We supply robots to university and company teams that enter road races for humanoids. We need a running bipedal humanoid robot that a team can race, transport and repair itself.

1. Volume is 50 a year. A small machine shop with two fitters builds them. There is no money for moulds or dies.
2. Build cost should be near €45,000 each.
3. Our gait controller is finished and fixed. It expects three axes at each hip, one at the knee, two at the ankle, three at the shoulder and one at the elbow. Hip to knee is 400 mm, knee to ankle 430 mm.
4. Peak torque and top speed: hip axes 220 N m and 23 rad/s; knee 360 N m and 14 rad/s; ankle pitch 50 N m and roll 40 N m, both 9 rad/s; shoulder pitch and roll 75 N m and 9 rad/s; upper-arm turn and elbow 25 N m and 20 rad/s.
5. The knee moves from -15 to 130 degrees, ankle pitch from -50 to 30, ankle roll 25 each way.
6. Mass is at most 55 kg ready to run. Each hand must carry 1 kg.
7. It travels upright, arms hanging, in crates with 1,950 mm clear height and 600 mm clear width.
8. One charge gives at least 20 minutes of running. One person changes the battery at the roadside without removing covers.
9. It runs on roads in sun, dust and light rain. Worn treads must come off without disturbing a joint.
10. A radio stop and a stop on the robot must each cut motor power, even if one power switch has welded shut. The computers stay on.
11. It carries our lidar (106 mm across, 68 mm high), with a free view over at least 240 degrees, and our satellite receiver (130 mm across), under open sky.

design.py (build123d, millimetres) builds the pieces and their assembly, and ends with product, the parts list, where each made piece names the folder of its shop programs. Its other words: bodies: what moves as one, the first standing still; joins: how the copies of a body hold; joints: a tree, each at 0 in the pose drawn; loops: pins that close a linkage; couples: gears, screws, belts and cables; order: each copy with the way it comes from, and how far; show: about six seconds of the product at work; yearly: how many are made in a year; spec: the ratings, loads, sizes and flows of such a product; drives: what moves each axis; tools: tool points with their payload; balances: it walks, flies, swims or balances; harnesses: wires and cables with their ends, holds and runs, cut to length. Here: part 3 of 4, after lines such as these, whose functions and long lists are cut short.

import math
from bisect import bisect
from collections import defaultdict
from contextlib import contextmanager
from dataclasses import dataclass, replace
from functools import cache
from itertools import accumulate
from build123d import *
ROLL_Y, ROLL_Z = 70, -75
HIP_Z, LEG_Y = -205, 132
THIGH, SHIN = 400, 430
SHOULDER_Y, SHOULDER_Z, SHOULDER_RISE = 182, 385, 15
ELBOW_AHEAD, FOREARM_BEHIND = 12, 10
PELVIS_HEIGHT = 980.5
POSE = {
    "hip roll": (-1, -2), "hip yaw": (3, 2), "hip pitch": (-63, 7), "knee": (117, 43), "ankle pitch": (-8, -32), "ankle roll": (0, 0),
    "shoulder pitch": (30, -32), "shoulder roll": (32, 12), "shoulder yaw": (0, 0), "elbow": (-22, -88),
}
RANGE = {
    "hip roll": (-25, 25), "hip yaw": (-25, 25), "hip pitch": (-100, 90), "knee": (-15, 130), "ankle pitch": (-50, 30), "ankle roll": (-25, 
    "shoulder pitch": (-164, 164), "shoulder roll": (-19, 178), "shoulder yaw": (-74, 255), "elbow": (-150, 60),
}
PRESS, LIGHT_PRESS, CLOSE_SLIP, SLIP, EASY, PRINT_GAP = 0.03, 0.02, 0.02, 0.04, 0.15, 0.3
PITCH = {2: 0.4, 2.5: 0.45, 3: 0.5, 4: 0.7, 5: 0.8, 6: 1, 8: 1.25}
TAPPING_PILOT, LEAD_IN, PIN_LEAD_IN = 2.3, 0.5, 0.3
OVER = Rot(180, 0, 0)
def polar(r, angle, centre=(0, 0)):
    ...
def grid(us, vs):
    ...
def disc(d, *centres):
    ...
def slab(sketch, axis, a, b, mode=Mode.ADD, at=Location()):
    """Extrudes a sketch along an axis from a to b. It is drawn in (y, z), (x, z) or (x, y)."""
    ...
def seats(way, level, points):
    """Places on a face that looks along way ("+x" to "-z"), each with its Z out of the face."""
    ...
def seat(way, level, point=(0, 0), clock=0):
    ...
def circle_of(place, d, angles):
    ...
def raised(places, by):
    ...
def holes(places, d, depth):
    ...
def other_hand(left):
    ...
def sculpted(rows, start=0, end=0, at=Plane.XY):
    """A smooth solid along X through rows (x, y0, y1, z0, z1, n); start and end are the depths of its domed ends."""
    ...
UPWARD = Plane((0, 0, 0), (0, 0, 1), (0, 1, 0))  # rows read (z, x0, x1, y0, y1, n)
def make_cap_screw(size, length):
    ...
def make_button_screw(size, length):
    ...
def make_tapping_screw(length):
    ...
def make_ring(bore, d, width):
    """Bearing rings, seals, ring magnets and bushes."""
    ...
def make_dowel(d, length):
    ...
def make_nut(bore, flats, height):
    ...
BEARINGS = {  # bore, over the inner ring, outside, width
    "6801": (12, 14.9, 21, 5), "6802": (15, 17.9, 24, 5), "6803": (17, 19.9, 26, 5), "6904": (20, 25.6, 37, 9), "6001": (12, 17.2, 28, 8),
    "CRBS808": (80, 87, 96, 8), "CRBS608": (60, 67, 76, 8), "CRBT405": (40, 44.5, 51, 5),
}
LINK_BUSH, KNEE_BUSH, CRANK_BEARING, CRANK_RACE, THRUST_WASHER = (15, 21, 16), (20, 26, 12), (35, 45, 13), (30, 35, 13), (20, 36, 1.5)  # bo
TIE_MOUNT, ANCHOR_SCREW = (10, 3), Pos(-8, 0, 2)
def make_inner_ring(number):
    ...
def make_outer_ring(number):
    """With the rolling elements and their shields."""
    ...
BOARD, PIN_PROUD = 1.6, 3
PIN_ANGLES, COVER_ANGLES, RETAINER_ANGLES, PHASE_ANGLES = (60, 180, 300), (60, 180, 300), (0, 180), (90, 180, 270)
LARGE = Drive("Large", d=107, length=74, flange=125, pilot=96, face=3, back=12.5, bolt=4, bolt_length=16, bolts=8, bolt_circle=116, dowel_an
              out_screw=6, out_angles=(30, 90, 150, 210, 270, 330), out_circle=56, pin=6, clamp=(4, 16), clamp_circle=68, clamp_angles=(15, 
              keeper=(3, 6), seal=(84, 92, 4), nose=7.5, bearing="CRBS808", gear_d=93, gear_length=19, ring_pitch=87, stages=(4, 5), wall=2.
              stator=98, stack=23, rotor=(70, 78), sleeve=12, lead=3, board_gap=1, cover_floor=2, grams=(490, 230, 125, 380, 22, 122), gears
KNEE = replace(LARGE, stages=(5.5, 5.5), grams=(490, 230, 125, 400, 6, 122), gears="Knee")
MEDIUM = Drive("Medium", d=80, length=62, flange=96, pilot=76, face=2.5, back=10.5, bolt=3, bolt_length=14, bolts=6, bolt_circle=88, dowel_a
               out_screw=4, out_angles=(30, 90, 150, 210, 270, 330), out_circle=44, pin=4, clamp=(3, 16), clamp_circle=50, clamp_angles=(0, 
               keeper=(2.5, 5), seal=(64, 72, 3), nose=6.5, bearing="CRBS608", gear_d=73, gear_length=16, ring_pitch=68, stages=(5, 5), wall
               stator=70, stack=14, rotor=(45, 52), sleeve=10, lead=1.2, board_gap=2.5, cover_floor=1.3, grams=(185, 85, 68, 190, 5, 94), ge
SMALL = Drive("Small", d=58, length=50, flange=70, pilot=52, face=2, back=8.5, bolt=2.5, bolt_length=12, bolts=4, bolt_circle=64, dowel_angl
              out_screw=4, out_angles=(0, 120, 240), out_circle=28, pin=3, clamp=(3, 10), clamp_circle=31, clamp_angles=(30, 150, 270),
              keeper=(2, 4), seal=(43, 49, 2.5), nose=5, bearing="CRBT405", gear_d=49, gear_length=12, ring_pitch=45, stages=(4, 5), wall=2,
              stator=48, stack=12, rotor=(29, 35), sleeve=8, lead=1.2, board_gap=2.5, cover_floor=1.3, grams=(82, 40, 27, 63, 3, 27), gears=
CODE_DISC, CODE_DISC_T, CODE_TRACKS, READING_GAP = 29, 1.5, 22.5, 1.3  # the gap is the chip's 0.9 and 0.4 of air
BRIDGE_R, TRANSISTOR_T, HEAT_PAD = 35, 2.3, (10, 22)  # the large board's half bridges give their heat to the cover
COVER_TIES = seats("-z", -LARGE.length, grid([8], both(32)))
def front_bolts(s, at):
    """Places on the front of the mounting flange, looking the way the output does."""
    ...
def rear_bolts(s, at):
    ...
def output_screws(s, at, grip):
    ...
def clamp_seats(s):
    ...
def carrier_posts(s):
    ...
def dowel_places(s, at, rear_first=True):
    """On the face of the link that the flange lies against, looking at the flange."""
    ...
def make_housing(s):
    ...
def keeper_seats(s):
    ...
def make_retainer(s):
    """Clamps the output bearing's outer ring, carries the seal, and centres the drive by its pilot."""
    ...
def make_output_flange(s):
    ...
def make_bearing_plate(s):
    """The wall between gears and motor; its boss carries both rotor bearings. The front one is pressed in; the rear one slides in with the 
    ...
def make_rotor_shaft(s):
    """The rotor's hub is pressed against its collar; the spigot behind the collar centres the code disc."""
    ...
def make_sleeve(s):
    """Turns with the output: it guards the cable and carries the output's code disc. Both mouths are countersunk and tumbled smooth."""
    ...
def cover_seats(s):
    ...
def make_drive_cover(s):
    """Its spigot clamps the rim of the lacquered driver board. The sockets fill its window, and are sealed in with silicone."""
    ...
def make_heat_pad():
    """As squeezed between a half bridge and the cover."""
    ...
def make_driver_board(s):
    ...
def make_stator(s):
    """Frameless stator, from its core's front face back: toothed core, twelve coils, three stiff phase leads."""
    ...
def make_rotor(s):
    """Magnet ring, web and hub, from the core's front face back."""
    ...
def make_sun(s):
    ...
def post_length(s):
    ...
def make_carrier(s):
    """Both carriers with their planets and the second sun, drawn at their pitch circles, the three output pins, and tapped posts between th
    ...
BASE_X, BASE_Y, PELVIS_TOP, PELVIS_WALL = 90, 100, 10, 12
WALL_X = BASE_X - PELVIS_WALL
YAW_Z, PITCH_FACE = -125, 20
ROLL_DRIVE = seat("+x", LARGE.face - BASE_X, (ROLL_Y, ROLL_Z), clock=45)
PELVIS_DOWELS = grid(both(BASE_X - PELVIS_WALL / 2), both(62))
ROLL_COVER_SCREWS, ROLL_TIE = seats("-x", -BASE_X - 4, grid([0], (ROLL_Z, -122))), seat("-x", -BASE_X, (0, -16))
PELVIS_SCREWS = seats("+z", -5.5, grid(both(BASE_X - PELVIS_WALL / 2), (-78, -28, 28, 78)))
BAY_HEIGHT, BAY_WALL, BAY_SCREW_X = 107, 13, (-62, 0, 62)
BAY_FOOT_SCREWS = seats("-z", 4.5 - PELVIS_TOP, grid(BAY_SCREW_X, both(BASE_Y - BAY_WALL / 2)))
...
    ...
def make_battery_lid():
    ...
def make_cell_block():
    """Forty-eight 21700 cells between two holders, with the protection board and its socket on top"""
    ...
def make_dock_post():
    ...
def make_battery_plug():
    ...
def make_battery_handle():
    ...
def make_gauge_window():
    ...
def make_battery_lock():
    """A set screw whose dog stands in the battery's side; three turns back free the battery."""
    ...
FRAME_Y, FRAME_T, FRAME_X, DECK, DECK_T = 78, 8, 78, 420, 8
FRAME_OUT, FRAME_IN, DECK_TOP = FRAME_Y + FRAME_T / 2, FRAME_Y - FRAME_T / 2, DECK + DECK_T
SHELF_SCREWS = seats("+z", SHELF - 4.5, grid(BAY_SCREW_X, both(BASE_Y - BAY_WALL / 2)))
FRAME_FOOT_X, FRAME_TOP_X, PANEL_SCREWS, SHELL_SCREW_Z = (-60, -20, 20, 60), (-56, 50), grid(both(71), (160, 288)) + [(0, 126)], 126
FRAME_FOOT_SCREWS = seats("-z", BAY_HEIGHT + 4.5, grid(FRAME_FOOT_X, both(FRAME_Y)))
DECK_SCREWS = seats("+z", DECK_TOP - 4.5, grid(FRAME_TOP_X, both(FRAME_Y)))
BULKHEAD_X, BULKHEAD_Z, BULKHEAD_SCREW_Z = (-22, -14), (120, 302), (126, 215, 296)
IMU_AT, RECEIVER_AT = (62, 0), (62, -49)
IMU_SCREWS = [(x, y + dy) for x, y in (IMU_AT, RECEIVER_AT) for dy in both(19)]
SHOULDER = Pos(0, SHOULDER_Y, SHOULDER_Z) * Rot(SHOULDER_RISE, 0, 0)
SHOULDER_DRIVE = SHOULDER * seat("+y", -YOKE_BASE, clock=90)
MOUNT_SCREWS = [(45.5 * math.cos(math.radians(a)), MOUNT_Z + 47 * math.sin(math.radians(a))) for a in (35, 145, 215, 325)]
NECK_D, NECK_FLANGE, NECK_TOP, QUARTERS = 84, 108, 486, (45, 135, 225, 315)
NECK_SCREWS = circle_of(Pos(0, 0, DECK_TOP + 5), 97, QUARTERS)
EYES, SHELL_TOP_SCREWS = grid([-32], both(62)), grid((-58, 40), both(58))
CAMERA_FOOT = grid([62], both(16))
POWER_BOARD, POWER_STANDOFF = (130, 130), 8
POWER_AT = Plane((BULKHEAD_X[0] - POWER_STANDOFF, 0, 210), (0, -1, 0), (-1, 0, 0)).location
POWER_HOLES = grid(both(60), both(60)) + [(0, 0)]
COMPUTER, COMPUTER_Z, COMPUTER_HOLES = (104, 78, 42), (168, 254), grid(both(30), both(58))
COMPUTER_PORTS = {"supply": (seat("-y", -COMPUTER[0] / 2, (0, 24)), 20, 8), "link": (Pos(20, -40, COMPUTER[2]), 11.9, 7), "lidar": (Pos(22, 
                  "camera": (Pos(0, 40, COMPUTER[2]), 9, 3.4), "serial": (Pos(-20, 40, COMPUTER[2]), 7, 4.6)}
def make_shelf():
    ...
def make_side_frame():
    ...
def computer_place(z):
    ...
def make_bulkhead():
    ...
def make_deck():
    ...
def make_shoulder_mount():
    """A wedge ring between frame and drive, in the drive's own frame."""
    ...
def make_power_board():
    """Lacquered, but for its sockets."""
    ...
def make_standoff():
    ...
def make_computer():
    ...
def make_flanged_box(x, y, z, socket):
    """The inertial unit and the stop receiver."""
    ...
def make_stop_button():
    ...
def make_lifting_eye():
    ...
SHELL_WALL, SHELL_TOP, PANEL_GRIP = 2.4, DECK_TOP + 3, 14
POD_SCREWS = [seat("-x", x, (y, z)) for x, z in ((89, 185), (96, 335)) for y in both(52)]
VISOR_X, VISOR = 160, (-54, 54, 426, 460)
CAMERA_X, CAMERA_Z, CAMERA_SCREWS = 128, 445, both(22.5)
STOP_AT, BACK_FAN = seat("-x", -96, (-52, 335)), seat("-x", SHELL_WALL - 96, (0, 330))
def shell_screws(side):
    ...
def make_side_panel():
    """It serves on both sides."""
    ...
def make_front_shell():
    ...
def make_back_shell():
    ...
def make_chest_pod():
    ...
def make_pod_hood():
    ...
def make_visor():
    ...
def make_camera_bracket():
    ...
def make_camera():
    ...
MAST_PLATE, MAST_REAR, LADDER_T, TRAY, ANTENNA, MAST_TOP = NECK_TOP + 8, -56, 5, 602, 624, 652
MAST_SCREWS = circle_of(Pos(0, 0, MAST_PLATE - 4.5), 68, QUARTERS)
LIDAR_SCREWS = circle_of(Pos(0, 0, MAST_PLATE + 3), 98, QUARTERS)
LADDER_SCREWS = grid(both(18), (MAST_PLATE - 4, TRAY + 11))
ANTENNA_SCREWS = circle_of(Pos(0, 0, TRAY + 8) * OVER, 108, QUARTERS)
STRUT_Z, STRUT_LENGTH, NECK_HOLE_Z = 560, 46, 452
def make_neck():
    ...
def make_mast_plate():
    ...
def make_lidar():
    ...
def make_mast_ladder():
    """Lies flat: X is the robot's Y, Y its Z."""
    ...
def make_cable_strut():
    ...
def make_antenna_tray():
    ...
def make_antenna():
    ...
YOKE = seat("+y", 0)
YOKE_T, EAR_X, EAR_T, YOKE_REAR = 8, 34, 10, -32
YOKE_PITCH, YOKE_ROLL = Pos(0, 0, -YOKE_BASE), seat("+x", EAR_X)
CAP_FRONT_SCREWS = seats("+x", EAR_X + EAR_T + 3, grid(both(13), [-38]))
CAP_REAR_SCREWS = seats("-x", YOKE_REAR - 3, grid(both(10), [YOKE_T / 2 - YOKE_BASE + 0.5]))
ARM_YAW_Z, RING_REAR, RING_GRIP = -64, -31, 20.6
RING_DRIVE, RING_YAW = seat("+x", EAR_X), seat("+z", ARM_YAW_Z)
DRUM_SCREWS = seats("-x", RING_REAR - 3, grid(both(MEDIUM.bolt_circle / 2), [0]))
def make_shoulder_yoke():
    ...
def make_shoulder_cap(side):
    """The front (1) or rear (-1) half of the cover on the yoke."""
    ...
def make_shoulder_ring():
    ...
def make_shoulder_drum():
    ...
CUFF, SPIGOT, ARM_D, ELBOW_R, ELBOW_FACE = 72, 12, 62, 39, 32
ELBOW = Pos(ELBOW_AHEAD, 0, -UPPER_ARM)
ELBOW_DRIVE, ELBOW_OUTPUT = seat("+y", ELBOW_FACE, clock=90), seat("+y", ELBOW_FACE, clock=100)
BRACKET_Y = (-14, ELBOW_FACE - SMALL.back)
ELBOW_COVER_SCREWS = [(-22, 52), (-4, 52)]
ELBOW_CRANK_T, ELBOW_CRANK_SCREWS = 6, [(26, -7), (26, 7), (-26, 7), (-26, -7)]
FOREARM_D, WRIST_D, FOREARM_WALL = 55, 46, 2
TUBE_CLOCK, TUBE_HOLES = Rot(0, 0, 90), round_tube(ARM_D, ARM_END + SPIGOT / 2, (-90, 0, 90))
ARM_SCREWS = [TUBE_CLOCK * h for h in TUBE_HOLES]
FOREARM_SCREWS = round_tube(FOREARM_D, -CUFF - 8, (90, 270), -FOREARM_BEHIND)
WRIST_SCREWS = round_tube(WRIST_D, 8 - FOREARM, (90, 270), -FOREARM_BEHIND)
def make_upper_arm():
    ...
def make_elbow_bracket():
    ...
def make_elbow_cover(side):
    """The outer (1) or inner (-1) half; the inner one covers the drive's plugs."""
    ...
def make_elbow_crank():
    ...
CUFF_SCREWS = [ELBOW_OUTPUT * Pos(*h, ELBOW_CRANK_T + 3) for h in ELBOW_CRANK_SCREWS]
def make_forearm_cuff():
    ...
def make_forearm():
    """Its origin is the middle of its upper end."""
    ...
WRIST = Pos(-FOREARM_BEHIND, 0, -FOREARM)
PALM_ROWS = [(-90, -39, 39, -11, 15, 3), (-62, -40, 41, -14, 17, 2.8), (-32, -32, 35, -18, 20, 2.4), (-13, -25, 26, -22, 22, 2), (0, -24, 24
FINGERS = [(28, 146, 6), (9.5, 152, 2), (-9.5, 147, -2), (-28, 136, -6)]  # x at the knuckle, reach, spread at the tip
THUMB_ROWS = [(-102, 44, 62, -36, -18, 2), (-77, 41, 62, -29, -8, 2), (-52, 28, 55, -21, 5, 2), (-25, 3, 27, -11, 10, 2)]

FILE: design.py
@cache
def make_hand():
    with BuildPart() as p:
        add(sculpted(PALM_ROWS, start=14, at=UPWARD))
        for x, reach, spread in FINGERS:
            rows = [(-reach, spread, 7.5, -24, 9), (25 - reach, spread * 0.7, 8.3, -7, 9.5), (-95, spread * 0.3, 8.6, 2, 9.5), (-66, 0, 8, 2, 9)]
            add(sculpted([(z, x + dx - w, x + dx + w, y - t, y + t, 2.2) for z, dx, w, y, t in rows], start=8, at=UPWARD))
        add(sculpted(THUMB_ROWS, start=10, at=UPWARD))
        slab(disc(WRIST_D - 2 * FOREARM_WALL - 0.2), "z", 0, 16)
        holes([WRIST.inverse() * h for h in WRIST_SCREWS], TAPPING_PILOT, 12)
    return p.part


# ======== The parts list ========
ALU, ALU_6061, STEEL, CASE_STEEL, PLASTIC = "aluminium 7075-T6", "aluminium 6061-T6", "alloy steel 42CrMo4", "case-hardening steel 16MnCr5", "ASA"
BLACK, WHITE, BARE = "#1c1c1f anodised aluminium", "#eceae4 paint", "anodised aluminium"
BLACK_PRINT, WHITE_PRINT = "#1e1e21 plastic", "#eceae4 plastic"
PIECES, SHAPES = {}, {}


def made(name, material, finish, function, *sizes, folder=None):
    PIECES[name] = {"folder": folder or name.lower().replace(" ", "_"), "material": material, "finish": finish}
    SHAPES[name] = cache(lambda: function(*sizes))


def made_handed(name, material, finish, function, *sizes):
    made(f"Left {name}", material, finish, function, *sizes)
    made(f"Right {name}", material, finish, lambda: other_hand(function(*sizes)))


def bought(name, sold_as, function, *sizes, **more):
    PIECES[name] = {"bought": sold_as, **more}
    SHAPES[name] = cache(lambda: function(*sizes))


def xyz(v):
    return [round(c, 4) for c in v]


def threads(places, size, depth, male=False):
    return [{"male": male, "d": size, "pitch": PITCH[size], "from": xyz(p.position), "to": xyz((p * Pos(0, 0, -depth)).position)} for p in places]


for number, (bore, land, outside, width) in BEARINGS.items():
    kind = {"CRBS": f"crossed roller bearing {number} V, full complement", "CRBT": f"crossed roller bearing {number}", "6001": "ball bearing 6001-2RS MAX, full complement"}.get(number[:4])
    sold_as = f"{kind}, {bore}x{outside}x{width}" if kind else f"BEARING {number}"
    bought(f"Bearing {number} inner ring", sold_as, make_inner_ring, number, material="bearing steel 100Cr6", finish="steel")
    bought(f"Bearing {number} outer ring", sold_as, make_outer_ring, number, material="bearing steel 100Cr6", finish="steel")

# Motors, gear sets, code discs and lip seals are built to order. The motors' peaks are 55 to 58 kPa of shear in the air gap, and a third of that is rated; the gears pass 94%
for s, motor in ((LARGE, "12.7 N m at 83 A peak"), (MEDIUM, "3.3 N m at 11 A peak"), (SMALL, "1.35 N m at 8 A peak")):
    made(f"{s.size} housing", ALU, BLACK, make_housing, s)
    made(f"{s.size} retainer", ALU, BLACK, make_retainer, s)
    made(f"{s.size} output flange", ALU, BARE, make_output_flange, s)
    made(f"{s.size} bearing plate", ALU, "aluminium", make_bearing_plate, s)
    made(f"{s.size} rotor shaft", STEEL, "steel", make_rotor_shaft, s)
    made(f"{s.size} sleeve", ALU_6061, "aluminium", make_sleeve, s)
    made(f"{s.size} drive cover", ALU, BLACK, make_drive_cover, s)
    made(f"{s.size} driver board", "FR4", "green", make_driver_board, s)
    kit = f"frameless brushless motor {s.stator} x {s.stack}, 58 V, {motor}"
    bought(f"{s.size} stator", kit, make_stator, s, material="copper", finish="copper", grams=s.grams[0])
    bought(f"{s.size} rotor", kit, make_rotor, s, material="steel", finish="nickel", grams=s.grams[1])
    bought(f"{s.size} lip seal", "rotary lip seal {}x{}x{} NBR".format(*s.seal), make_ring, *s.seal, material="rubber NBR", finish="black rubber")
    for what, bore in (("output", s.sleeve), ("rotor", s.sleeve + 3)):
        bought(f"{s.size} {what} encoder magnet", f"magnetic nonius code disc {bore}x{CODE_DISC}x{CODE_DISC_T}, 32 and 31 pole pairs on a steel back",
               make_ring, bore + SLIP, CODE_DISC, CODE_DISC_T, material="steel", finish="nickel")

for s in (LARGE, KNEE, MEDIUM, SMALL):
    kit = f"two-stage planetary reducer set {s.gear_d} mm, {s.ratio}:1"
    bought(f"{s.gears} ring gear", kit, make_ring, s.ring_pitch, s.gear_d, s.gear_length, material="steel", finish="steel", grams=s.grams[2])
    bought(f"{s.gears} planet carrier", kit, make_carrier, s, material="steel", finish="steel", grams=s.grams[3], threads=threads(carrier_posts(s), s.clamp[0], post_length(s)))
    bought(f"{s.gears} sun gear", kit, make_sun, s, material="steel", finish="steel", grams=s.grams[4])

made("Pelvis top", ALU, BLACK, make_pelvis_top)
made("Pelvis back", ALU, BLACK, make_pelvis_back)
made("Pelvis front", ALU, BLACK, make_pelvis_front)
made("Roll cover", PLASTIC, BLACK_PRINT, make_roll_cover)
made("Hip cradle", ALU, BLACK, make_hip_cradle)
made("Trunnion", STEEL, "blackened steel", make_trunnion)
made_handed("hip barrel", ALU, BLACK, make_hip_barrel)
made("Barrel cap", PLASTIC, BLACK_PRINT, make_barrel_cap)
made_handed("outer thigh", ALU, WHITE, make_outer_thigh)
made_handed("inner thigh", ALU, WHITE, make_inner_thigh)
made("Hip cover", "aluminium 5052-H32", WHITE, make_hip_cover)
made_handed("knee drive cover", PLASTIC, BLACK_PRINT, make_knee_drive_cover)
made("Knee crank", ALU, BARE, make_knee_crank)
made("Knee link", ALU, BARE, make_knee_link)
made("Link pin", CASE_STEEL, "steel", make_link_pin)
made("Knee axle", CASE_STEEL, "steel", make_knee_axle)
made_handed("knee cable cap", PLASTIC, BLACK_PRINT, make_knee_cable_cap)
made("Knee cap", ALU, BLACK, make_knee_cap)
made_handed("shin", ALU, BLACK, make_shin)
made("Ankle guard", PLASTIC, BLACK_PRINT, make_ankle_guard)
made("Ankle crank", ALU, BLACK, make_ankle_crank)
for name, length in zip(("Long ankle rod", "Short ankle rod"), ROD_LENGTHS):
    made(name, ALU_6061, BLACK, make_ankle_rod, length)
made("Ankle cross", ALU, BLACK, make_ankle_cross)
made("Ankle pin", STEEL, "blackened steel", make_ankle_pin)
made("Foot frame", ALU, BLACK, make_foot_frame)
made("Heel bar", ALU, BLACK, make_heel_bar)
made("Sole plate", "aluminium 5052-H32", "aluminium", make_sole_plate)
made("Shoe upper", PLASTIC, BLACK_PRINT, make_shoe_upper)
made("Bay side", ALU_6061, WHITE, make_bay_side)
made("Bay edge", PLASTIC, WHITE_PRINT, make_bay_edge)
made("Bay back", "aluminium 5052-H32", WHITE, make_bay_back)
made("Battery case", PLASTIC, WHITE_PRINT, make_battery_case)
made("Battery lid", PLASTIC, WHITE_PRINT, make_battery_lid)
made("Battery handle", PLASTIC, BLACK_PRINT, make_battery_handle)
made("Gauge window", "acrylic", BLACK_PRINT, make_gauge_window)
made("Shelf", ALU_6061, WHITE, make_shelf)
made("Side frame", ALU_6061, BLACK, make_side_frame)
made("Bulkhead", ALU_6061, BARE, make_bulkhead)
made("Deck", ALU_6061, BLACK, make_deck)
made("Shoulder mount", ALU_6061, BLACK, make_shoulder_mount)
made("Power board", "FR4", "green", make_power_board)
made("Front shell", PLASTIC, WHITE_PRINT, make_front_shell)
made("Back shell", PLASTIC, WHITE_PRINT, make_back_shell)
made("Side panel", PLASTIC, WHITE_PRINT, make_side_panel)
made("Chest pod", PLASTIC, WHITE_PRINT, make_chest_pod)
made("Pod hood", PLASTIC, WHITE_PRINT, make_pod_hood)
made("Visor", "acrylic", "clear", make_visor)
made("Camera bracket", PLASTIC, BLACK_PRINT, make_camera_bracket)
made("Neck", ALU_6061, BLACK, make_neck)
made("Mast plate", ALU_6061, BLACK, make_mast_plate)
made("Mast ladder", ALU_6061, BLACK, make_mast_ladder)
made("Cable strut", ALU_6061, BLACK, make_cable_strut)
made("Antenna tray", ALU_6061, "#1d2045 anodised aluminium", make_antenna_tray)
made("Shoulder yoke", ALU, BARE, make_shoulder_yoke)
made_handed("front shoulder cap", PLASTIC, WHITE_PRINT, make_shoulder_cap, 1)
made_handed("rear shoulder cap", PLASTIC, WHITE_PRINT, make_shoulder_cap, -1)
made("Shoulder ring", ALU, WHITE, make_shoulder_ring)
made("Shoulder drum", PLASTIC, WHITE_PRINT, make_shoulder_drum)
made("Left upper arm", ALU_6061, WHITE, make_upper_arm, folder="upper_arm")
made("Right upper arm", ALU_6061, "#45484c paint", make_upper_arm, folder="upper_arm")
made_handed("elbow bracket", ALU, BARE, make_elbow_bracket)
made_handed("outer elbow cover", PLASTIC, WHITE_PRINT, make_elbow_cover, 1)
made_handed("inner elbow cover", PLASTIC, WHITE_PRINT, make_elbow_cover, -1)
made("Elbow crank", ALU, "aluminium", make_elbow_crank)
made_handed("forearm cuff", PLASTIC, WHITE_PRINT, make_forearm_cuff)
made("Left forearm", ALU_6061, WHITE, make_forearm, folder="forearm")
made("Right forearm", ALU_6061, "#1e1e21 paint", make_forearm, folder="forearm")
made_handed("hand", PLASTIC, BLACK_PRINT, make_hand)
made("Dock post", ALU_6061, BARE, make_dock_post)

for name, kind, (bore, outside, width), grams in (("Needle bush", "drawn cup needle roller bearing HN1516, full complement", LINK_BUSH, 19),
                                                  ("Knee bush", "drawn cup needle roller bearing DL2012, full complement", KNEE_BUSH, 18),
                                                  ("Crank bearing", "needle roller bearing RNAO", CRANK_BEARING, 53)):
    bought(name, f"{kind}, {bore}x{outside}x{width}", make_ring, bore + 0.03, outside, width, material="bearing steel 100Cr6", finish="steel", grams=grams)
bought("Crank race", "hardened inner ring IR {}x{}x{}".format(*CRANK_RACE), make_ring, *CRANK_RACE, material="bearing steel 100Cr6", finish="steel")
bought("Thrust washer", "polymer thrust washer {}x{}x{}".format(*THRUST_WASHER), make_ring, THRUST_WASHER[0] + 0.2, *THRUST_WASHER[1:], material="acetal (POM)", finish=BLACK_PRINT)
bought("Heat pad", "thermal gap pad {}x{}x1.5, 6 W/mK".format(*HEAT_PAD), make_heat_pad, material="silicone", finish="#8fa3b8 plastic")
bought("Handle nut", "ISO4032 M4", make_nut, 4, 7, 3.2)
bought("Tie anchor", "screw-down cable tie mount 16x8, M3", make_tie_anchor, material="PA6", finish=BLACK_PRINT)
bought("Rod end", "wide-angle rod end M8 male, 6 mm bore", make_rod_end, material="steel", finish="blackened steel", grams=24, threads=threads([seat("-z", -ROD_END)], ROD_THREAD, 18, male=True))
bought("Rod end ball", "wide-angle rod end M8 male, 6 mm bore", make_rod_ball, material="steel", finish="steel", grams=18)
bought("Lock nut", "ISO4035 M8", make_nut, 8, 13, 4)
bought("Sole", "running shoe sole EU 43, foam with rubber tread", make_sole, material="foam", finish="#f2f1ee plastic", grams=150)
bought("Fan", "fan 60x60x15 12 V 2 W with M3 inserts", make_fan, material="PBT-GF30", finish=BLACK_PRINT, grams=40, threads=threads(seats("+z", 0, FAN_HOLES), 3, FAN_DEPTH))
bought("Tie mount", "self-adhesive cable tie mount 10x10", make_tie_mount, material="PA6", finish=BLACK_PRINT)
bought("Grommet", "rubber grommet 9x14x2", make_grommet, material="rubber EPDM", finish="black rubber")
bought("Cell block", "lithium-ion battery 16S3P 21700, 57.6 V 15 Ah, with protection board (BMS), thermistor, gauge and XT90 socket", make_cell_block, material="steel", finish="#2f7fb8 plastic", grams=3750)
bought("Battery plug", "panel connector XT90E-M", make_battery_plug, material="PA6-GF30", finish="#e0b020 plastic", grams=12)
bought("Battery lock", "dog point set screw ISO 4028 M8x16 with nylon patch", make_battery_lock, material="steel", finish="blackened steel", threads=threads([Pos(0, 0, 12)], 8, 12, male=True))
bought("Standoff", "hex standoff M3x8 male-female", make_standoff, material="brass C360", finish="brass", threads=threads([Location()], 3, 6, male=True) + threads([Pos(0, 0, POWER_STANDOFF)], 3, 6.5))
bought("Gait computer", "embedded x86 computer with five RS-485 ports, 12 V 28 W", make_computer, material=ALU_6061, finish="#55585e paint", grams=420)
bought("Navigation computer", "embedded GPU computer, 12 V 25 W", make_computer, material=ALU_6061, finish="#55585e paint", grams=420)
bought("Inertial unit", "inertial measurement unit, 5 V", make_flanged_box, 30, 30, 16, 8.4, material=ALU_6061, finish="#d96a1e paint", grams=35)
bought("Stop receiver", "radio emergency stop receiver 12 V with two relay contacts", make_flanged_box, 40, 30, 22, 10.4, material="ABS", finish="#c8b020 plastic", grams=40)
bought("Stop button", "emergency stop switch 16 mm, two poles, normally closed", make_stop_button, material="PC", finish="#c0281e plastic", grams=25,
       threads=[{"male": True, "d": 16, "pitch": 1, "from": [0, 0, 0], "to": [0, 0, -10]}])
bought("Stop button nut", "panel nut M16x1", make_nut, 16, 19, 3, material="brass C360", finish="nickel", threads=[{"male": False, "d": 16, "pitch": 1, "from": [0, 0, 0], "to": [0, 0, 3]}])
bought("Lifting eye", "eye bolt M6x10", make_lifting_eye, material="steel", finish="blackened steel", threads=threads([Location()], 6, 10, male=True))
bought("Depth camera", "stereo depth camera 90x25x25, USB 5 V", make_camera, material=ALU_6061, finish="aluminium", grams=72, threads=threads(seats("-z", 0, grid([0], CAMERA_SCREWS)), 3, 5))
bought("Lidar", "16-line lidar, 12 V 9 W, Ethernet", make_lidar, material=ALU_6061, finish="#8c8f92 paint", grams=480)
bought("Lidar window", "16-line lidar, 12 V 9 W, Ethernet", make_ring, 70, 85, 30, material="PC", finish="#0c0c0e plastic", grams=40)
bought("Satellite receiver", "RTK satellite receiver with antenna, 12 V 3 W", make_antenna, material="ASA", finish=BLACK_PRINT, grams=330, threads=threads(circle_of(OVER, 108, QUARTERS), 4, 8))

# ======== Bodies, joints, and the order in which the copies go together ========
# Every screw in metal goes in with medium threadlocker. Glue beside press is retaining compound, which lets go at 150 C for service.
PLACES, BODIES, JOINS, JOINTS, COUPLES, DRIVES, LOOPS, TOOLS, UNITS = defaultdict(list), defaultdict(list), [], [], [], [], [], [], {}
ANCHORS = {}  # the screwed cable tie mounts, by the name of their place
BENCH = [[]]  # the steps of the product, and of each group that is being built aside
UP, DOWN, AHEAD, BEHIND, OUTWARD, INWARD = (0, 0, 1), (0, 0, -1), (1, 0, 0), (-1, 0, 0), (0, 1, 0), (0, -1, 0)


@dataclass(frozen=True)
class Frame:
    """A frame on a body. Places in it are given for the left side; hand = -1 mirrors them."""
    body: str
    place: Location
    hand: int = 1

    side = property(lambda f: "left" if f.hand > 0 else "right")

    def at(self, local=Location()):
        plane = Plane(local)
        return replace(self, place=self.place * Plane(*((v.X, self.hand * v.Y, v.Z) for v in (plane.origin, plane.x_dir, plane.z_dir))).location)

    def point(self, x=0, y=0, z=0):
        return xyz((self.place * Pos(x, self.hand * y, z)).position)

    def way(self, x, y, z):
        return [round(c, 7) for c in (self.place * Pos(x, self.hand * y, z)).position - self.place.position]


def lay(piece, frame):
    PLACES[piece].append(frame.place)
    BODIES[frame.body].append(copy := f"{piece}-{len(PLACES[piece])}")
    return copy


def step(copies, frame, way=UP, travel=90):
    BENCH[-1].append({"put": copies, "from": frame.way(*way), "travel": travel})


def put(piece, frame, way=UP, travel=90, **joins):
    """One copy, the way it comes from in its own frame, and what it is pressed, glued or soldered to."""
    step([copy := lay(piece, frame)], frame, way, travel)
    JOINS.extend([copy, other, how] for how, other in joins.items())
    return copy


@contextmanager
def group(name, frame, way=UP, travel=120):
    BENCH.append([])
    yield
    steps = BENCH.pop()
    BENCH[-1].append({"group": name, "steps": steps})
    step([f"@{name}"], frame, way, travel)


def fasten(piece, frame, places, travel):
    by_way = defaultdict(list)
    for place in places:
        by_way[tuple(xyz(Plane(place).z_dir))].append(lay(piece, frame.at(place)))
    for way, copies in by_way.items():
        step(copies, frame, way, travel)


def cap_screws(size, length, frame, places, sunk=0):
    bought(piece := f"Cap screw M{size}x{length}", f"ISO4762 M{size}x{length}", make_cap_screw, size, length, finish="blackened steel")
    fasten(piece, frame, places, length + 12 + sunk)


def button_screws(length, frame, places, size=3, sunk=0):
    bought(piece := f"Button screw M{size}x{length}", f"ISO7380 M{size}x{length}", make_button_screw, size, length, finish="blackened steel")
    fasten(piece, frame, places, length + 12 + sunk)


def tapping_screws(length, frame, places):
    bought(piece := f"Tapping screw 2.9x{length}", f"TAPPING 2.9x{length}", make_tapping_screw, length, finish="blackened steel")
    fasten(piece, frame, places, length + 12)


def dowels(size, frame, places, depth, host):
    bought(piece := "Dowel {}x{}".format(*size), "hardened dowel pin ISO 8734 {}x{}".format(*size), make_dowel, *size, material="bearing steel 100Cr6", finish="steel")
    step(pins := [lay(piece, frame.at(place)) for place in raised(places, -depth)], frame.at(places[0]), UP, 20)
    JOINS.extend([pin, host, "press"] for pin in pins)


def anchor(name, frame, screw=8):
    ANCHORS[name] = put("Tie anchor", frame, travel=6), frame
    button_screws(screw, frame, [ANCHOR_SCREW])


def turn(axis, angle):
    return Location((0, 0, 0), axis, angle)


def hinge(name, on, body, axis, angle=0, **more):
    """The frame of a new body that turns at the origin of the frame on."""
    JOINTS.append({"name": name, "type": "hinge", "on": on.body, "moves": body, "at": on.point(), "axis": [on.hand * c for c in on.way(*axis)], **more})
    return replace(on.at(turn(axis, angle)), body=body)


def posed(frame, axis):
    return POSE[axis][frame.hand < 0]


def travel_of(frame, axis, spare=0):
    return [RANGE[axis][0] - spare - posed(frame, axis), RANGE[axis][1] + spare - posed(frame, axis)]


def robot_axis(axis, on, body, about):
    return hinge(f"{on.side} {axis}", on, f"{on.side} {body}", about, posed(on, axis), range=travel_of(on, axis))


def bearing(number, outer, inner_body, housing, way=UP, held="press"):
    rings = [lay(f"Bearing {number} outer ring", outer), lay(f"Bearing {number} inner ring", replace(outer, body=inner_body))]
    step(rings, outer, way, 70)
    JOINS.append([rings[0], housing, held])
    return rings[1]


def fit_drive(name, s, link, case, output, rear_first):
    """Builds a drive aside and bolts it to the link that carries its case. Its rotor follows the joint of that name."""
    def deep(frame, depth, over=False):
        return frame.at(Pos(0, 0, -depth) * OVER if over else Pos(0, 0, -depth))

    rotor, width = hinge(f"{name} rotor", case, f"{name} rotor", UP), BEARINGS[s.rotor_bearing][3]
    dowels(s.dowel, case, dowel_places(s, Location(), rear_first), s.dowel_in, link)
    with group(f"{name} drive", case, UP if rear_first else DOWN, s.length + 10):
        housing = put(f"{s.size} housing", case)
        wall = put(f"{s.size} bearing plate", deep(case, s.gear_rear), press=housing)
        races = [bearing(s.rotor_bearing, deep(case, s.gear_rear + width), rotor.body, wall)]
        stator = put(f"{s.size} stator", deep(case, s.core, True), glue=housing)
        with group(f"{name} rotor", case, DOWN):  # a tube backs the front bearing's inner ring from the gears' side
            shaft = put(f"{s.size} rotor shaft", rotor)
            magnets = put(f"{s.size} rotor", deep(rotor, s.core, True), DOWN, press=shaft, glue=shaft)
            races.append(bearing(s.rotor_bearing, deep(case, s.rotor_shoulder), rotor.body, wall, held="glue"))  # retaining compound on its outer ring
            put(f"{s.size} rotor encoder magnet", deep(rotor, s.rotor_disc, True), glue=shaft)
        JOINS.extend([race, shaft, "press"] for race in races)
        sun = put(f"{s.gears} sun gear", deep(rotor, s.gear_rear), press=shaft, glue=shaft)
        put(f"{s.gears} ring gear", deep(case, s.gear_rear), press=housing, glue=housing)
        with group(f"{name} output", case):  # pushed home by the bearing's outer ring, with the rotor turned until the planets mesh
            flange = put(f"{s.size} output flange", output)
            JOINS.append([bearing(s.bearing, deep(case, s.gear_front), output.body, housing, DOWN), flange, "press"])
            carrier = put(f"{s.gears} planet carrier", output, DOWN, press=flange)
            cap_screws(*s.clamp, replace(output, hand=1), clamp_seats(s))
        retainer = put(f"{s.size} retainer", case)
        cap_screws(*s.keeper, case, keeper_seats(s))
        put(f"{s.size} lip seal", deep(case, 0.5 + s.seal[2]), press=retainer)
        sleeve = put(f"{s.size} sleeve", output, glue=flange)
        board = put(f"{s.size} driver board", deep(case, s.board, True), solder=stator)
        put(f"{s.size} output encoder magnet", deep(output, s.board + BOARD + READING_GAP, True), glue=sleeve)  # set on a feeler gauge
        if s.size == "Large":
            with group(f"{name} cover", case, DOWN):
                cover = put("Large drive cover", case)
                for a in PHASE_ANGLES:
                    put("Heat pad", deep(case, s.length - s.cover_floor).at(Rot(0, 0, a) * Pos(BRIDGE_R, 0)), travel=10, glue=cover)
                for k, place in enumerate(COVER_TIES if rear_first else [], 1):
                    anchor(f"{name} {k}", case.at(place), 4)
        else:
            cover = put(f"{s.size} drive cover", case, DOWN)
        cap_screws(2, 8, case, cover_seats(s))
    if rear_first:
        button_screws(s.bolt_length, case, front_bolts(s, Location()), s.bolt)
    else:
        cap_screws(s.bolt, s.bolt_length, case, rear_bolts(s, Location()))
    joint = next(j for j in JOINTS if j["name"] == name)
    sense = round(Vector(joint["axis"]).dot(Vector(case.way(*UP)))) * case.hand * (1 if joint["on"] == case.body else -1)
    COUPLES.append({"follows": rotor.body, "drive": name, "ratio": sense * s.ratio, "between": [sun, carrier], "unit": True})
    UNITS[name] = {"size": s, "case": case, "motor": [stator, magnets], "housing": housing, "board": board, "cover": cover}


def pelvis_and_hips(sides):
    cradles = [robot_axis("hip roll", t.at(Pos(0, ROLL_Y, ROLL_Z)), "hip cradle", AHEAD) for t in sides]
    back, blocks, trunnions, barrels = put("Pelvis back", TORSO), [], [], []
    dowels(LARGE.dowel, TORSO, seats("+z", -PELVIS_TOP, PELVIS_DOWELS[:2]), 7.5, back)
    anchor("hip roll", TORSO.at(ROLL_TIE))
    for torso, cradle in zip(sides, cradles):
        fit_drive(f"{torso.side} hip roll", LARGE, back, torso.at(ROLL_DRIVE), cradle.at(CRADLE_ROLL), False)
        blocks.append(block := put("Hip cradle", cradle, AHEAD))
        cap_screws(6, 30, cradle, output_screws(LARGE, CRADLE_ROLL, CRADLE_GRIP))
        trunnions.append(put("Trunnion", cradle.at(seat("+x", CRADLE_FRONT)), press=block, glue=block))
    with group("pelvis front", TORSO, AHEAD):
        front = put("Pelvis front", TORSO)
        dowels(LARGE.dowel, TORSO, seats("+z", -PELVIS_TOP, PELVIS_DOWELS[2:]), 7.5, front)
        for torso, cradle, trunnion in zip(sides, cradles, trunnions):
            JOINS.append([bearing("6904", torso.at(seat("+x", WALL_X, (ROLL_Y, ROLL_Z))), cradle.body, front, DOWN), trunnion, "press"])
    with group("battery bay", TORSO):
        put("Pelvis top", TORSO)
        for torso in sides:
            with group(f"{torso.side} bay side", torso):
                put("Bay side", torso.at(BAY_SIDE))
                put("Bay edge", torso.at(BAY_SIDE), AHEAD, 20)
                button_screws(10, torso.at(BAY_SIDE), seats("+x", BASE_X - 2, BAY_EDGE_SCREWS))
                anchor(f"{torso.side} bay", torso.at(seat("-y", BASE_Y - BAY_WALL, (BAY_TIE_X, BAY_HEIGHT / 2 - ANCHOR_SCREW.position.X), 90)))
        dowels(GUIDE_PIN, TORSO, seats("+x", DOCK_FACE, GUIDES), 8, put("Dock post", TORSO))
        cap_screws(4, 14, TORSO, BAY_FOOT_SCREWS + DOCK_SCREWS)
        put("Battery plug", TORSO, AHEAD)
        cap_screws(3, 10, TORSO, PLUG_SCREWS)
    cap_screws(5, 12, TORSO, PELVIS_SCREWS)
    for cradle, block in zip(cradles, blocks):
        barrel = robot_axis("hip yaw", cradle.at(Pos(0, 0, HIP_Z - ROLL_Z)), "hip barrel", UP)
        fit_drive(f"{cradle.side} hip yaw", LARGE, block, cradle.at(YAW_DRIVE), barrel.at(BARREL_YAW), True)
        barrels.append(barrel)
    return cradles, barrels


def ankle_pivot(name, cross, block, fork, housing, way, inside):
    """The bearing is pressed onto its pin first; a stepped mandrel then pushes the pin's head and the outer ring together."""
    s = int(way[0] + "1")
    place = cross.at(seat(way, s * (inside - CROSS_GAP)))
    with group(f"{name} pivot {way}", place):
        pin = put("Ankle pin", place, press=block, glue=block)
        JOINS.append([bearing("6001", fork.at(seat(way, s * (inside + ANKLE_SEAT))), cross.body, housing, DOWN), pin, "press"])


def lower_leg(shin):
    side = shin.side
    cross = robot_axis("ankle pitch", shin.at(Pos(0, 0, -SHIN)), "ankle cross", OUTWARD)
    foot = robot_axis("ankle roll", cross, "foot", AHEAD)
    beam = put(f"{side.title()} shin", shin)
    put("Knee axle", shin.at(seat("+y", 0)), press=beam)
    with group(f"{side} foot", shin, DOWN):
        frame = put("Foot frame", foot)
        block = put("Ankle cross", cross)
        for way in ("+x", "-x"):
            ankle_pivot(f"{side} ankle", cross, block, foot, frame, way, TOWER_IN)
        put("Shoe upper", foot, glue=frame)
        with group(f"{side} sole", foot, DOWN, 50):
            put("Sole", foot, DOWN, glue=put("Sole plate", foot.at(Pos(0, 0, FOOTBED - SOLE_PLATE))))
        button_screws(6, foot, seats("-z", FOOTBED - SOLE_PLATE, SOLE_SCREWS), sunk=26)
        put("Heel bar", foot.at(seat("+y", 0, HEEL_BALL)), press=frame)  # with retaining compound
    for way, s in (("+y", 1), ("-y", -1)):
        ankle_pivot(f"{side} ankle", cross, block, shin.at(Pos(0, 0, -SHIN)), beam, way, FORK_IN)
        put("Thrust washer", shin.at(seat(way, s * WASHER_Y)))
    anchor(f"{side} shin", shin.at(SHIN_TIE))
    cranks = []
    for level, at, z in zip(("upper", "lower"), ANKLE_DRIVES, ANKLE_DRIVE_Z):
        name = f"{side} {level} ankle crank"
        crank = hinge(name, shin.at(Pos(0, 0, z)), name, OUTWARD, posed(shin, "ankle pitch") + ANKLE_CRANK_RISE)
        fit_drive(name, SMALL, beam, shin.at(at), crank.at(Pos(0, 0, -z) * at), True)
        cranks.append(crank.at(Pos(0, 0, -z) * at))
    for crank, piece, z, s in zip(cranks, ("Long ankle rod", "Short ankle rod"), ANKLE_DRIVE_Z, (1, -1)):
        put("Ankle crank", crank)
        cap_screws(4, 10, crank, output_screws(SMALL, Location(), 3.5))
        x, rise = polar(ANKLE_CRANK, 180 - ANKLE_CRANK_RISE - posed(shin, "ankle pitch"))
        rod = replace(shin.at(Pos(x, s * ROD_Y, z + rise)), body=f"{side} {piece.lower()}")
        foot_end = rod.at(Pos(0, 0, -SHIN - z) * Rot(0, 180, 0))
        JOINTS.append({"name": rod.body, "type": "ball", "on": crank.body, "moves": rod.body, "at": rod.point(), "axis": rod.way(*DOWN)})
        LOOPS.append({"between": [rod.body, foot.body], "at": foot_end.point(), "axis": rod.way(*OUTWARD), "type": "ball"})
        eye = seat("+y" if s > 0 else "-y", 0)
        balls = [replace(end.at(eye), body=body) for end, body in ((rod, crank.body), (foot_end, foot.body))]
        with group(rod.body, balls[0], UP, 40):
            put(piece, foot_end.at(Pos(0, 0, ROD_IN - ROD_END) * OVER))
            for end, ball in zip((rod, foot_end), balls):
                with group(f"{rod.body} end on the {ball.body}", end, UP, 30):
                    step([lay("Rod end", end), lay("Rod end ball", ball)], end)
                    put("Lock nut", end.at(Pos(0, 0, ROD_IN - ROD_END) * Rot(0, 0, 30)), DOWN)
        for ball in balls:
            cap_screws(6, 30, ball, [Pos(0, 0, BALL_WIDTH / 2)])
    return beam


def leg(barrel):
    side, hand = barrel.side, barrel.side.title()
    thigh = robot_axis("hip pitch", barrel.at(Pos(0, LEG_Y - ROLL_Y, 0)), "thigh", OUTWARD)
    shin = robot_axis("knee", thigh.at(Pos(0, 0, -THIGH)), "shin", OUTWARD)
    lever = posed(shin, "knee") + LEVER_ANGLE - 90
    crank = hinge(f"{side} knee crank", thigh.at(Pos(0, 0, KNEE_DRIVE_Z)), f"{side} knee crank", OUTWARD, lever)
    link = hinge(f"{side} knee link", crank.at(Pos(CRANK, 0, 0)), f"{side} knee link", OUTWARD, -lever)
    LOOPS.append({"between": [link.body, shin.body], "at": link.point(0, 0, -LINK), "axis": link.way(*OUTWARD)})

    drum = put(f"{hand} hip barrel", barrel, DOWN)
    cap_screws(6, 25, barrel, output_screws(LARGE, BARREL_YAW, BARREL_GRIP), sunk=125)
    fit_drive(f"{side} hip pitch", LARGE, drum, barrel.at(PITCH_DRIVE), thigh.at(THIGH_HIP), True)
    with group(f"{side} leg", thigh, OUTWARD, 150):
        outer = put(f"{hand} outer thigh", thigh)
        dowels(LARGE.dowel, thigh, seats("-y", PITCH_FACE, THIGH_DOWELS), 7.5, outer)
        anchor(f"{side} hip", thigh.at(HIP_TIE))
        anchor(f"{side} thigh", thigh.at(THIGH_TIE))
        flange = crank.at(seat("-y", CRANK_FACE))
        fit_drive(f"{side} knee crank", KNEE, outer, thigh.at(KNEE_DRIVE), flange, False)
        with group(f"{side} lower leg", thigh, INWARD):
            beam = lower_leg(shin)
            with group(f"{side} knee linkage", thigh, AHEAD, 80):
                arm = put("Knee crank", flange)
                put("Crank race", crank.at(seat("-y", CRANK_BEARING_Y)), press=arm, glue=arm)
                with group(link.body, thigh, AHEAD, 80):
                    bar = put("Knee link", link)
                    for place in seats("+y", -LINK_WIDTH / 2, [(0, 0), (0, -LINK)]):
                        put("Needle bush", link.at(place), press=bar)  # drawn cups go in flush, on a mandrel with a shoulder
                put("Link pin", flange.at(Pos(CRANK, 0, CRANK_T - LINK_PIN_HEAD[1])), press=arm)
            put("Link pin", shin.at(seat("-y", LINK_PIN_HEAD[1] - SHIN_HALF, LEVER)), press=beam)
        cap_screws(6, 20, flange, output_screws(LARGE, Location(), CRANK_GRIP), sunk=CRANK_T)
        with group(f"{side} inner thigh", thigh, INWARD):
            inner = put(f"{hand} inner thigh", thigh)
            put("Crank bearing", thigh.at(seat("-y", CRANK_BEARING_Y, (0, KNEE_DRIVE_Z))), DOWN, press=inner)
        cap_screws(4, 50, thigh, THIGH_SCREWS)
        for face, cheek in zip(KNEE_FACES, (outer, inner)):
            put("Knee bush", thigh.at(face * Pos(0, 0, -KNEE_BUSH[2])), press=cheek)
        put(f"{hand} knee cable cap", shin, INWARD, 30)
        cap_screws(3, 20, shin, CABLE_CAP_SCREWS)
    cap_screws(6, 20, thigh, output_screws(LARGE, THIGH_HIP, THIGH_FLOOR - PITCH_FACE))
    return barrel, thigh, shin


def leg_covers(barrel, thigh, shin):
    put("Barrel cap", barrel.at(seat("-y", BARREL_IN, clock=90)), travel=30)
    button_screws(6, barrel, BARREL_CAP_SCREWS)
    cover = thigh.at(HIP_COVER)
    with group(f"{thigh.side} hip cover", cover):
        put("Hip cover", cover)
        put("Fan", cover, DOWN)
        button_screws(10, cover, seats("+z", HIP_COVER_T, FAN_HOLES))
    button_screws(8, cover, circle_of(Pos(0, 0, HIP_COVER_T), HIP_COVER_D - 8, HIP_COVER_ANGLES))
    put(f"{thigh.side.title()} knee drive cover", thigh.at(KNEE_COVER))
    button_screws(8, thigh, seats("+y", THIGH_OUT + 3, KNEE_COVER_EARS))
    put("Knee cap", thigh.at(KNEE_FACES[0]), travel=30)
    cap_screws(2.5, 8, thigh, circle_of(KNEE_FACES[0] * Pos(0, 0, 3), KNEE_CAP_CIRCLE, KNEE_CAP_ANGLES))
    for at in ANKLE_DRIVES:
        put("Ankle guard", shin.at(guard_place(at)), travel=40)
        cap_screws(2.5, 8, shin, circle_of(guard_place(at) * Pos(0, 0, 3), SMALL.bolt_circle + 1, GUARD_ANGLES))

def torso_frame(sides):
    with group("torso frame", TORSO):
        put("Shelf", TORSO)
        for torso in sides:
            with group(f"{torso.side} frame", TORSO):
                put("Side frame", torso.at(Pos(0, FRAME_Y, 0)))
                put("Shoulder mount", torso.at(SHOULDER_DRIVE))
                cap_screws(4, 16, torso, seats("-y", FRAME_IN, MOUNT_SCREWS))
        cap_screws(4, 12, TORSO, FRAME_FOOT_SCREWS)
        for piece, at in (("Inertial unit", IMU_AT), ("Stop receiver", RECEIVER_AT)):
            put(piece, TORSO.at(Pos(*at, SHELF)))
        cap_screws(3, 8, TORSO, seats("+z", SHELF + 2, IMU_SCREWS))
        with group("electronics", TORSO, BEHIND, 160):
            put("Bulkhead", TORSO)
            for piece, z in zip(("Gait computer", "Navigation computer"), COMPUTER_Z):
                put(piece, TORSO.at(computer_place(z)))
                cap_screws(3, 8, TORSO.at(computer_place(z)), seats("+z", 2, COMPUTER_HOLES))
            board = TORSO.at(POWER_AT)
            fasten("Standoff", board, seats("+z", -POWER_STANDOFF, POWER_HOLES), 20)
            put("Power board", board)
            button_screws(6, board, seats("+z", BOARD, POWER_HOLES))
        for torso in sides:
            cap_screws(4, 16, torso, seats("+y", FRAME_OUT, grid([sum(BULKHEAD_X) / 2], BULKHEAD_SCREW_Z)))
    cap_screws(4, 12, TORSO, SHELF_SCREWS)
    put("Deck", TORSO)
    cap_screws(4, 12, TORSO, DECK_SCREWS)


def mast():
    put("Neck", TORSO.at(Pos(0, 0, DECK_TOP)))
    cap_screws(4, 12, TORSO, NECK_SCREWS)
    with group("camera", TORSO):
        put("Camera bracket", TORSO)
        put("Depth camera", TORSO.at(seat("+x", CAMERA_X, (0, CAMERA_Z))))
        button_screws(8, TORSO, seats("-x", CAMERA_X - 4, grid(CAMERA_SCREWS, [CAMERA_Z])))
    cap_screws(3, 14, TORSO, seats("+z", SHELL_TOP + 5, CAMERA_FOOT))
    put("Mast plate", TORSO)
    cap_screws(4, 12, TORSO, MAST_SCREWS)
    step([lay("Lidar", TORSO.at(Pos(0, 0, MAST_PLATE))), lay("Lidar window", TORSO.at(Pos(0, 0, MAST_PLATE + 12)))], TORSO)
    cap_screws(3, 10, TORSO, LIDAR_SCREWS)
    ladder = TORSO.at(Plane.YZ.offset(MAST_REAR - LADDER_T).location)
    with group("antenna", TORSO, BEHIND, 150):
        put("Mast ladder", ladder)
        put("Cable strut", ladder.at(seat("-z", 0, (0, STRUT_Z))))
        button_screws(10, ladder, [Pos(0, STRUT_Z, LADDER_T)])
        put("Antenna tray", TORSO, AHEAD)
        button_screws(10, ladder, seats("-z", 0, LADDER_SCREWS[1::2]))
        put("Satellite receiver", TORSO.at(Pos(0, 0, ANTENNA)))
        cap_screws(4, 20, TORSO, ANTENNA_SCREWS)
    button_screws(10, ladder, seats("-z", 0, LADDER_SCREWS[::2]))


def arm(torso):
    side, hand = torso.side, torso.side.title()
    yoke = robot_axis("shoulder pitch", torso.at(SHOULDER), "shoulder yoke", OUTWARD)
    ring = robot_axis("shoulder roll", yoke.at(Rot(-SHOULDER_RISE, 0, 0)), "shoulder ring", AHEAD)
    upper = robot_axis("shoulder yaw", ring, "upper arm", UP)
    elbow = upper.at(ELBOW)
    fore = robot_axis("elbow", elbow, "forearm", OUTWARD)
    yoke = yoke.at(YOKE)
    fit_drive(f"{side} shoulder pitch", MEDIUM, f"Shoulder mount-{1 + (torso.hand < 0)}", torso.at(SHOULDER_DRIVE), yoke.at(YOKE_PITCH), True)
    put("Shoulder yoke", yoke)
    cap_screws(4, 16, yoke, output_screws(MEDIUM, YOKE_PITCH, YOKE_T))
    with group(f"{side} upper arm", ring, BEHIND, 100):
        tube = put(f"{hand} upper arm", upper.at(TUBE_CLOCK))
        fit_drive(f"{side} shoulder yaw", SMALL, tube, upper.at(RING_YAW), ring.at(RING_YAW), True)
        collar = put("Shoulder ring", ring)
        button_screws(30, ring, output_screws(SMALL, RING_YAW, RING_GRIP), 4, sunk=85)
        fit_drive(f"{side} shoulder roll", MEDIUM, collar, ring.at(RING_DRIVE), yoke.at(YOKE_ROLL), True)
    cap_screws(4, 16, yoke, output_screws(MEDIUM, YOKE_ROLL, EAR_T))
    with group(f"{side} elbow", elbow, DOWN, 40):
        bracket = put(f"{hand} elbow bracket", elbow)
        fit_drive(f"{side} elbow", SMALL, bracket, elbow.at(ELBOW_DRIVE), fore.at(ELBOW_OUTPUT), True)
        put("Elbow crank", fore.at(ELBOW_OUTPUT))
        cap_screws(4, 12, fore, output_screws(SMALL, ELBOW_OUTPUT, ELBOW_CRANK_T))
    button_screws(8, upper, ARM_SCREWS)
    return yoke, ring, upper, fore


def arm_covers(yoke, ring, upper, fore):
    hand, elbow = yoke.side.title(), upper.at(ELBOW)
    put("Shoulder drum", ring, BEHIND, 100)
    button_screws(8, ring, DRUM_SCREWS)
    for half, way, screws in (("front", AHEAD, CAP_FRONT_SCREWS), ("rear", BEHIND, CAP_REAR_SCREWS)):
        put(f"{hand} {half} shoulder cap", yoke, way, 60)
        button_screws(8, yoke, screws)
    for half, way, s in (("inner", "-y", -1), ("outer", "+y", 1)):
        put(f"{hand} {half} elbow cover", elbow, (0, s, 0), 55)
        button_screws(8, elbow, seats(way, (3 - BRACKET_Y[0]) * s, ELBOW_COVER_SCREWS), sunk=12)
    with group(f"{yoke.side} forearm", fore, OUTWARD):
        put(f"{hand} forearm cuff", fore)
        put(f"{hand} forearm", fore.at(Pos(-FOREARM_BEHIND, 0, -CUFF)), DOWN)
        palm = put(f"{hand} hand", fore.at(WRIST), DOWN)
        tapping_screws(9.5, fore, FOREARM_SCREWS + WRIST_SCREWS)
    button_screws(8, fore, CUFF_SCREWS)
    TOOLS.append({"on": palm, "at": fore.at(WRIST).point(0, -15, -80), "payload_kg": 1})


def torso_covers(sides):
    put("Roll cover", TORSO, BEHIND)
    cap_screws(4, 12, TORSO, ROLL_COVER_SCREWS, sunk=80)
    with group("back shell", TORSO, BEHIND, 140):
        put("Back shell", TORSO)
        put("Stop button", TORSO.at(STOP_AT))
        put("Stop button nut", TORSO.at(STOP_AT * Pos(0, 0, -SHELL_WALL) * OVER))
        put("Fan", TORSO.at(BACK_FAN), DOWN)
        button_screws(10, TORSO, [BACK_FAN * Pos(*h, SHELL_WALL) for h in FAN_HOLES])
    with group("front shell", TORSO, AHEAD, 140):
        put("Front shell", TORSO)
        pod = put("Chest pod", TORSO, AHEAD)
        tapping_screws(16, TORSO, POD_SCREWS)
        hood = put("Pod hood", TORSO, glue=pod)
        put("Visor", TORSO.at(Plane.YZ.offset(VISOR_X).location), glue=hood)
    button_screws(12, TORSO, shell_screws(1) + shell_screws(-1))
    button_screws(8, TORSO, seats("+z", SHELL_TOP, SHELL_TOP_SCREWS))
    for torso in sides:
        put("Side panel", TORSO.at(Rot(0, 0, 90 - 90 * torso.hand)), OUTWARD, 30)
        button_screws(20, torso, seats("+y", FRAME_OUT + PANEL_GRIP, PANEL_SCREWS), sunk=20)
    fasten("Lifting eye", TORSO, seats("+z", DECK_TOP, EYES), 30)
    with group("battery", TORSO, AHEAD, 160):
        case = put("Battery case", TORSO)
        fasten("Handle nut", TORSO, HANDLE_NUTS, 10)
        put("Battery handle", TORSO.at(Pos(BASE_X, 0, HANDLE_Z)), AHEAD)
        button_screws(14, TORSO, HANDLE_SCREWS, 4)
        put("Cell block", TORSO, travel=110, glue=case)
        put("Battery lid", TORSO.at(Pos(0, 0, BATTERY_TOP - 2)), glue=case)
        put("Gauge window", TORSO.at(Plane.YZ.offset(BASE_X - 2).location), glue=case)
    for torso in sides:
        put("Battery lock", torso.at(BAY_SIDE * Pos(LATCH_X, 0, 0)), travel=25)


TORSO = Frame("torso", Pos(0, 0, PELVIS_HEIGHT))
SIDES = (TORSO, replace(TORSO, hand=-1))
CRADLES, BARRELS = pelvis_and_hips(SIDES)
LEGS = [leg(barrel) for barrel in BARRELS]
torso_frame(SIDES)
put("Bay back", BAY_BACK := TORSO.at(Plane.YZ.offset(-BASE_X).location), DOWN)
put("Grommet", BAY_BACK.at(Pos(*ROLL_CABLE_HOLE, 0)), DOWN)
button_screws(8, BAY_BACK, seats("-z", 0, BAY_BACK_SCREWS))
mast()
ARMS = [arm(torso) for torso in SIDES]

# axis: the drive that works it, rated and peak N m, rad/s. Both ankle drives work both ankle axes; each is listed under one
RATINGS = {
    "hip roll": ("hip roll", 70, 220, 23), "hip yaw": ("hip yaw", 70, 220, 23), "hip pitch": ("hip pitch", 70, 220, 23), "knee": ("knee crank", 110, 360, 14),
    "ankle pitch": ("upper ankle crank", 16, 50, 9), "ankle roll": ("lower ankle crank", 13, 40, 9),
    "shoulder pitch": ("shoulder pitch", 24, 75, 9), "shoulder roll": ("shoulder roll", 24, 75, 9), "shoulder yaw": ("shoulder yaw", 8, 25, 20), "elbow": ("elbow", 8, 25, 20),
}
SHARED = {"ankle pitch": "ankle roll", "ankle roll": "ankle pitch"}
for side in ("left", "right"):
    for axis, (unit, rated, peak, speed) in RATINGS.items():
        DRIVES.append({"joint": f"{side} {axis}", "by": UNITS[f"{side} {unit}"]["motor"], "rated": rated, "peak": peak, "speed": round(math.degrees(speed)), "brake": False}
                      | ({"with": f"{side} {SHARED[axis]}"} if axis in SHARED else {}))

# ======== Wiring
# Rails: 57.6 V from the battery by XT90 and AWG8, 50 A fuse. Running takes about 35 A in the mean; the legs take their peaks of 90 A in turn, for a tenth of a second.
#   MOTOR: behind two contactors in series, with a precharge. Each coil is fed through a contact of its own in the radio stop and in the stop button.
#   It feeds five ports: left leg, right leg, hip roll pair (30 A fuses, XT60, AWG10 PTFE good for 37 A), left arm, right arm (5 A fuses, Micro-Fit, AWG22).
#   The ankles' AWG22 branches off the knee board behind a 5 A fuse of its own.
#   Three 12 V converters: gait computer, stop circuit and back fan (34 of 40 W); navigation computer with camera and satellite receiver (32 of 40 W); lidar (9 of 12 W).
# Each motor is soldered to the driver board in its own drive, which also carries both encoder chips and a thermistor over the winding. There are no brakes.
#   When its supply goes, a board shorts its motor's windings, on a charge that it stores. The knees' boards hold the link's pull to 18 kN.
#   Phase current, rated and peak, rms: large 26 and 83 A, medium 3.3 and 11 A, small 2.4 and 8 A.
# Each port runs from drive to drive with supply and a twisted RS-485 pair: yaw, pitch, knee, upper and lower ankle; shoulder pitch, roll, yaw, elbow.
#   The power board ends each pair with 120 ohms, and so does the last drive, whose solder jumper is closed. Spare sockets are capped.
# The hip fans take 12 V from the knee boards' spare bus sockets.
HARNESSES = []
HEAVY, LIGHT = ("AWG10 PTFE flex", 27), ("AWG22 silicone", 4)  # supply wire, amps without end
PAIR = {"kind": "2x0.14 twisted pair robot cable", "d": 2.3}
HEAVY_D, LIGHT_D, BRAID = 6.6, 4, 1
XT60_CUP = 6  # mm2 that the solder cups of the XT60H take


def tie(copy, mount, bundle):
    """The bundle runs along the mount's X."""
    return {"tie": copy, "at": mount.point(0, 0, TIE_MOUNT[1] + bundle / 2 + 0.2), "along": mount.way(*AHEAD)}


def mounted_tie(host, frame, place, bundle):
    """Sticks a tie mount on a face and ties the bundle to it."""
    return tie(put("Tie mount", frame.at(place), travel=6, glue=host), frame.at(place), bundle)


def anchored(name, bundle):
    """The bundle passes over the head of the anchor's screw."""
    return tie(*ANCHORS[name], bundle + 1)


def side_socket(unit, ref, **more):
    return {"board": UNITS[unit]["board"], "ref": ref, "out": UNITS[unit]["case"].way(*AHEAD), **more}


def socket(unit, k, **more):
    """A drive's two sockets are wired alike; k = 1 is the one at the case's -Y on the left side. A large drive has a supply and a bus socket for each."""
    n, more = k if UNITS[unit]["case"].hand > 0 else 3 - k, {"keyed": "wired alike, so either will do", **more}
    if UNITS[unit]["size"].size != "Large":
        return {"board": UNITS[unit]["board"], "ref": f"J{n}", **more}
    return side_socket(unit, f"J{n}", mm2=XT60_CUP, **more), side_socket(unit, f"J{n + 3}", **more)


def power_socket(ref, **more):
    return {"board": "Power board-1", "ref": ref, "keyed": "labelled, and by the length of its lead", **more}


def heavy_port(k):
    return power_socket(f"J{k + 1}", mm2=XT60_CUP), power_socket(f"J{k + 11}")


def port(on, by, frame, **more):
    return {"on": on, "by": by, "at": frame.point(), "out": frame.way(*UP), "row": frame.way(*AHEAD), **more}


def computer_port(k, name, by):
    return port(("Gait computer-1", "Navigation computer-1")[k], by, TORSO.at(computer_place(COMPUTER_Z[k]) * COMPUTER_PORTS[name][0]))


def via(frame, *points):
    return [frame.point(*p) for p in points]


def harness(name, first, way, last, cover=None, early=None, **conductors):
    """way: free lengths, points and holds from the first end to the last. early: the drive that it is plugged into on the bench.
    An end may be a supply plug and a bus plug; the way then begins or ends with a list, the bus plug's own way to the nearest hold."""
    holds, now = {f"t{k}": item for k, item in enumerate(way) if isinstance(item, dict)}, BENCH[0][-1]["put"][-1]
    run, ends, branches = [f"t{k}" if isinstance(item, dict) else item for k, item in enumerate(way)], {"a": first, "b": last}, []
    if isinstance(first, tuple):
        ends["a"], ends["c"] = first
        branches.append(["c", *run.pop(0), list(holds)[0]])
    if isinstance(last, tuple):
        ends["b"], ends["d"] = last
        branches.append([list(holds)[-1], *run.pop(), "d"])
    for cable in conductors.get("cables", []):
        cable.update({"from": "c" if "c" in ends else "a", "to": "d" if "d" in ends else "b"})
    for item in (*ends.values(), *holds.values()):
        if early and item.get("board") != UNITS[early]["board"]:
            item["after"] = now
    HARNESSES.append({"name": name.capitalize(), "after": UNITS[early]["cover"] if early else now, "ends": ends, "holds": holds,
                      "runs": [{"via": ["a", *run, "b"], "cover": cover} if cover else ["a", *run, "b"], *branches], **conductors})


def wires(*cores):
    return [[net, f"a.{pin}", f"b.{pin}", wire, amps] for pin, (net, wire, amps) in enumerate(cores, 1)]


def pair(a, b, pin):
    return {**PAIR, "cores": [[a, str(pin), str(pin), "grey", 0.05], [b, str(pin + 1), str(pin + 1), "black", 0.05]]}


def bus(size, port_number=None, rail="VBUS"):
    """Supply and data pair. On an XT60, minus is pin 1."""
    wire, amps = size
    plus, a, b = (f"{net}{port_number}>{net}" if port_number else net for net in (rail, "A", "B"))
    supply = [(plus, f"{wire} red", amps), ("GND", f"{wire} black", amps)]
    return {"wires": wires(*(supply[::-1] if size is HEAVY else supply)), "cables": [pair(a, b, 3)]}


def twelve_volts(wire, amps, rail="+12V"):
    return (rail, f"{wire} silicone red", amps), ("GND", f"{wire} silicone black", amps)


def fan_lead(copy, frame):
    return port(copy, "lead", frame.at(seat("+y", FAN / 2, (-20, -FAN_DEPTH / 2))), pitch=1.3)


INTO_SLEEVE = (-14, -28, -12), (-20, -10, -21), (-6, -1, -17), (0, 0, 0)  # from the first anchor on a large drive's cover


def turn_back(cover, k):
    """Between a large drive's plugs and the anchor on its cover: outward from the first socket, inward to the second."""
    y = (-1, 1)[k - 1]
    supply, data = via(cover, (69, 15 * y, -11), (50, 24 * y, -21))[::-y], via(cover, (50, 31 * y, -4), (36, 36 * y, -12))[::-y]
    return [[62, *data], 92, *supply] if k == 1 else [92, *supply, [62, *data]]
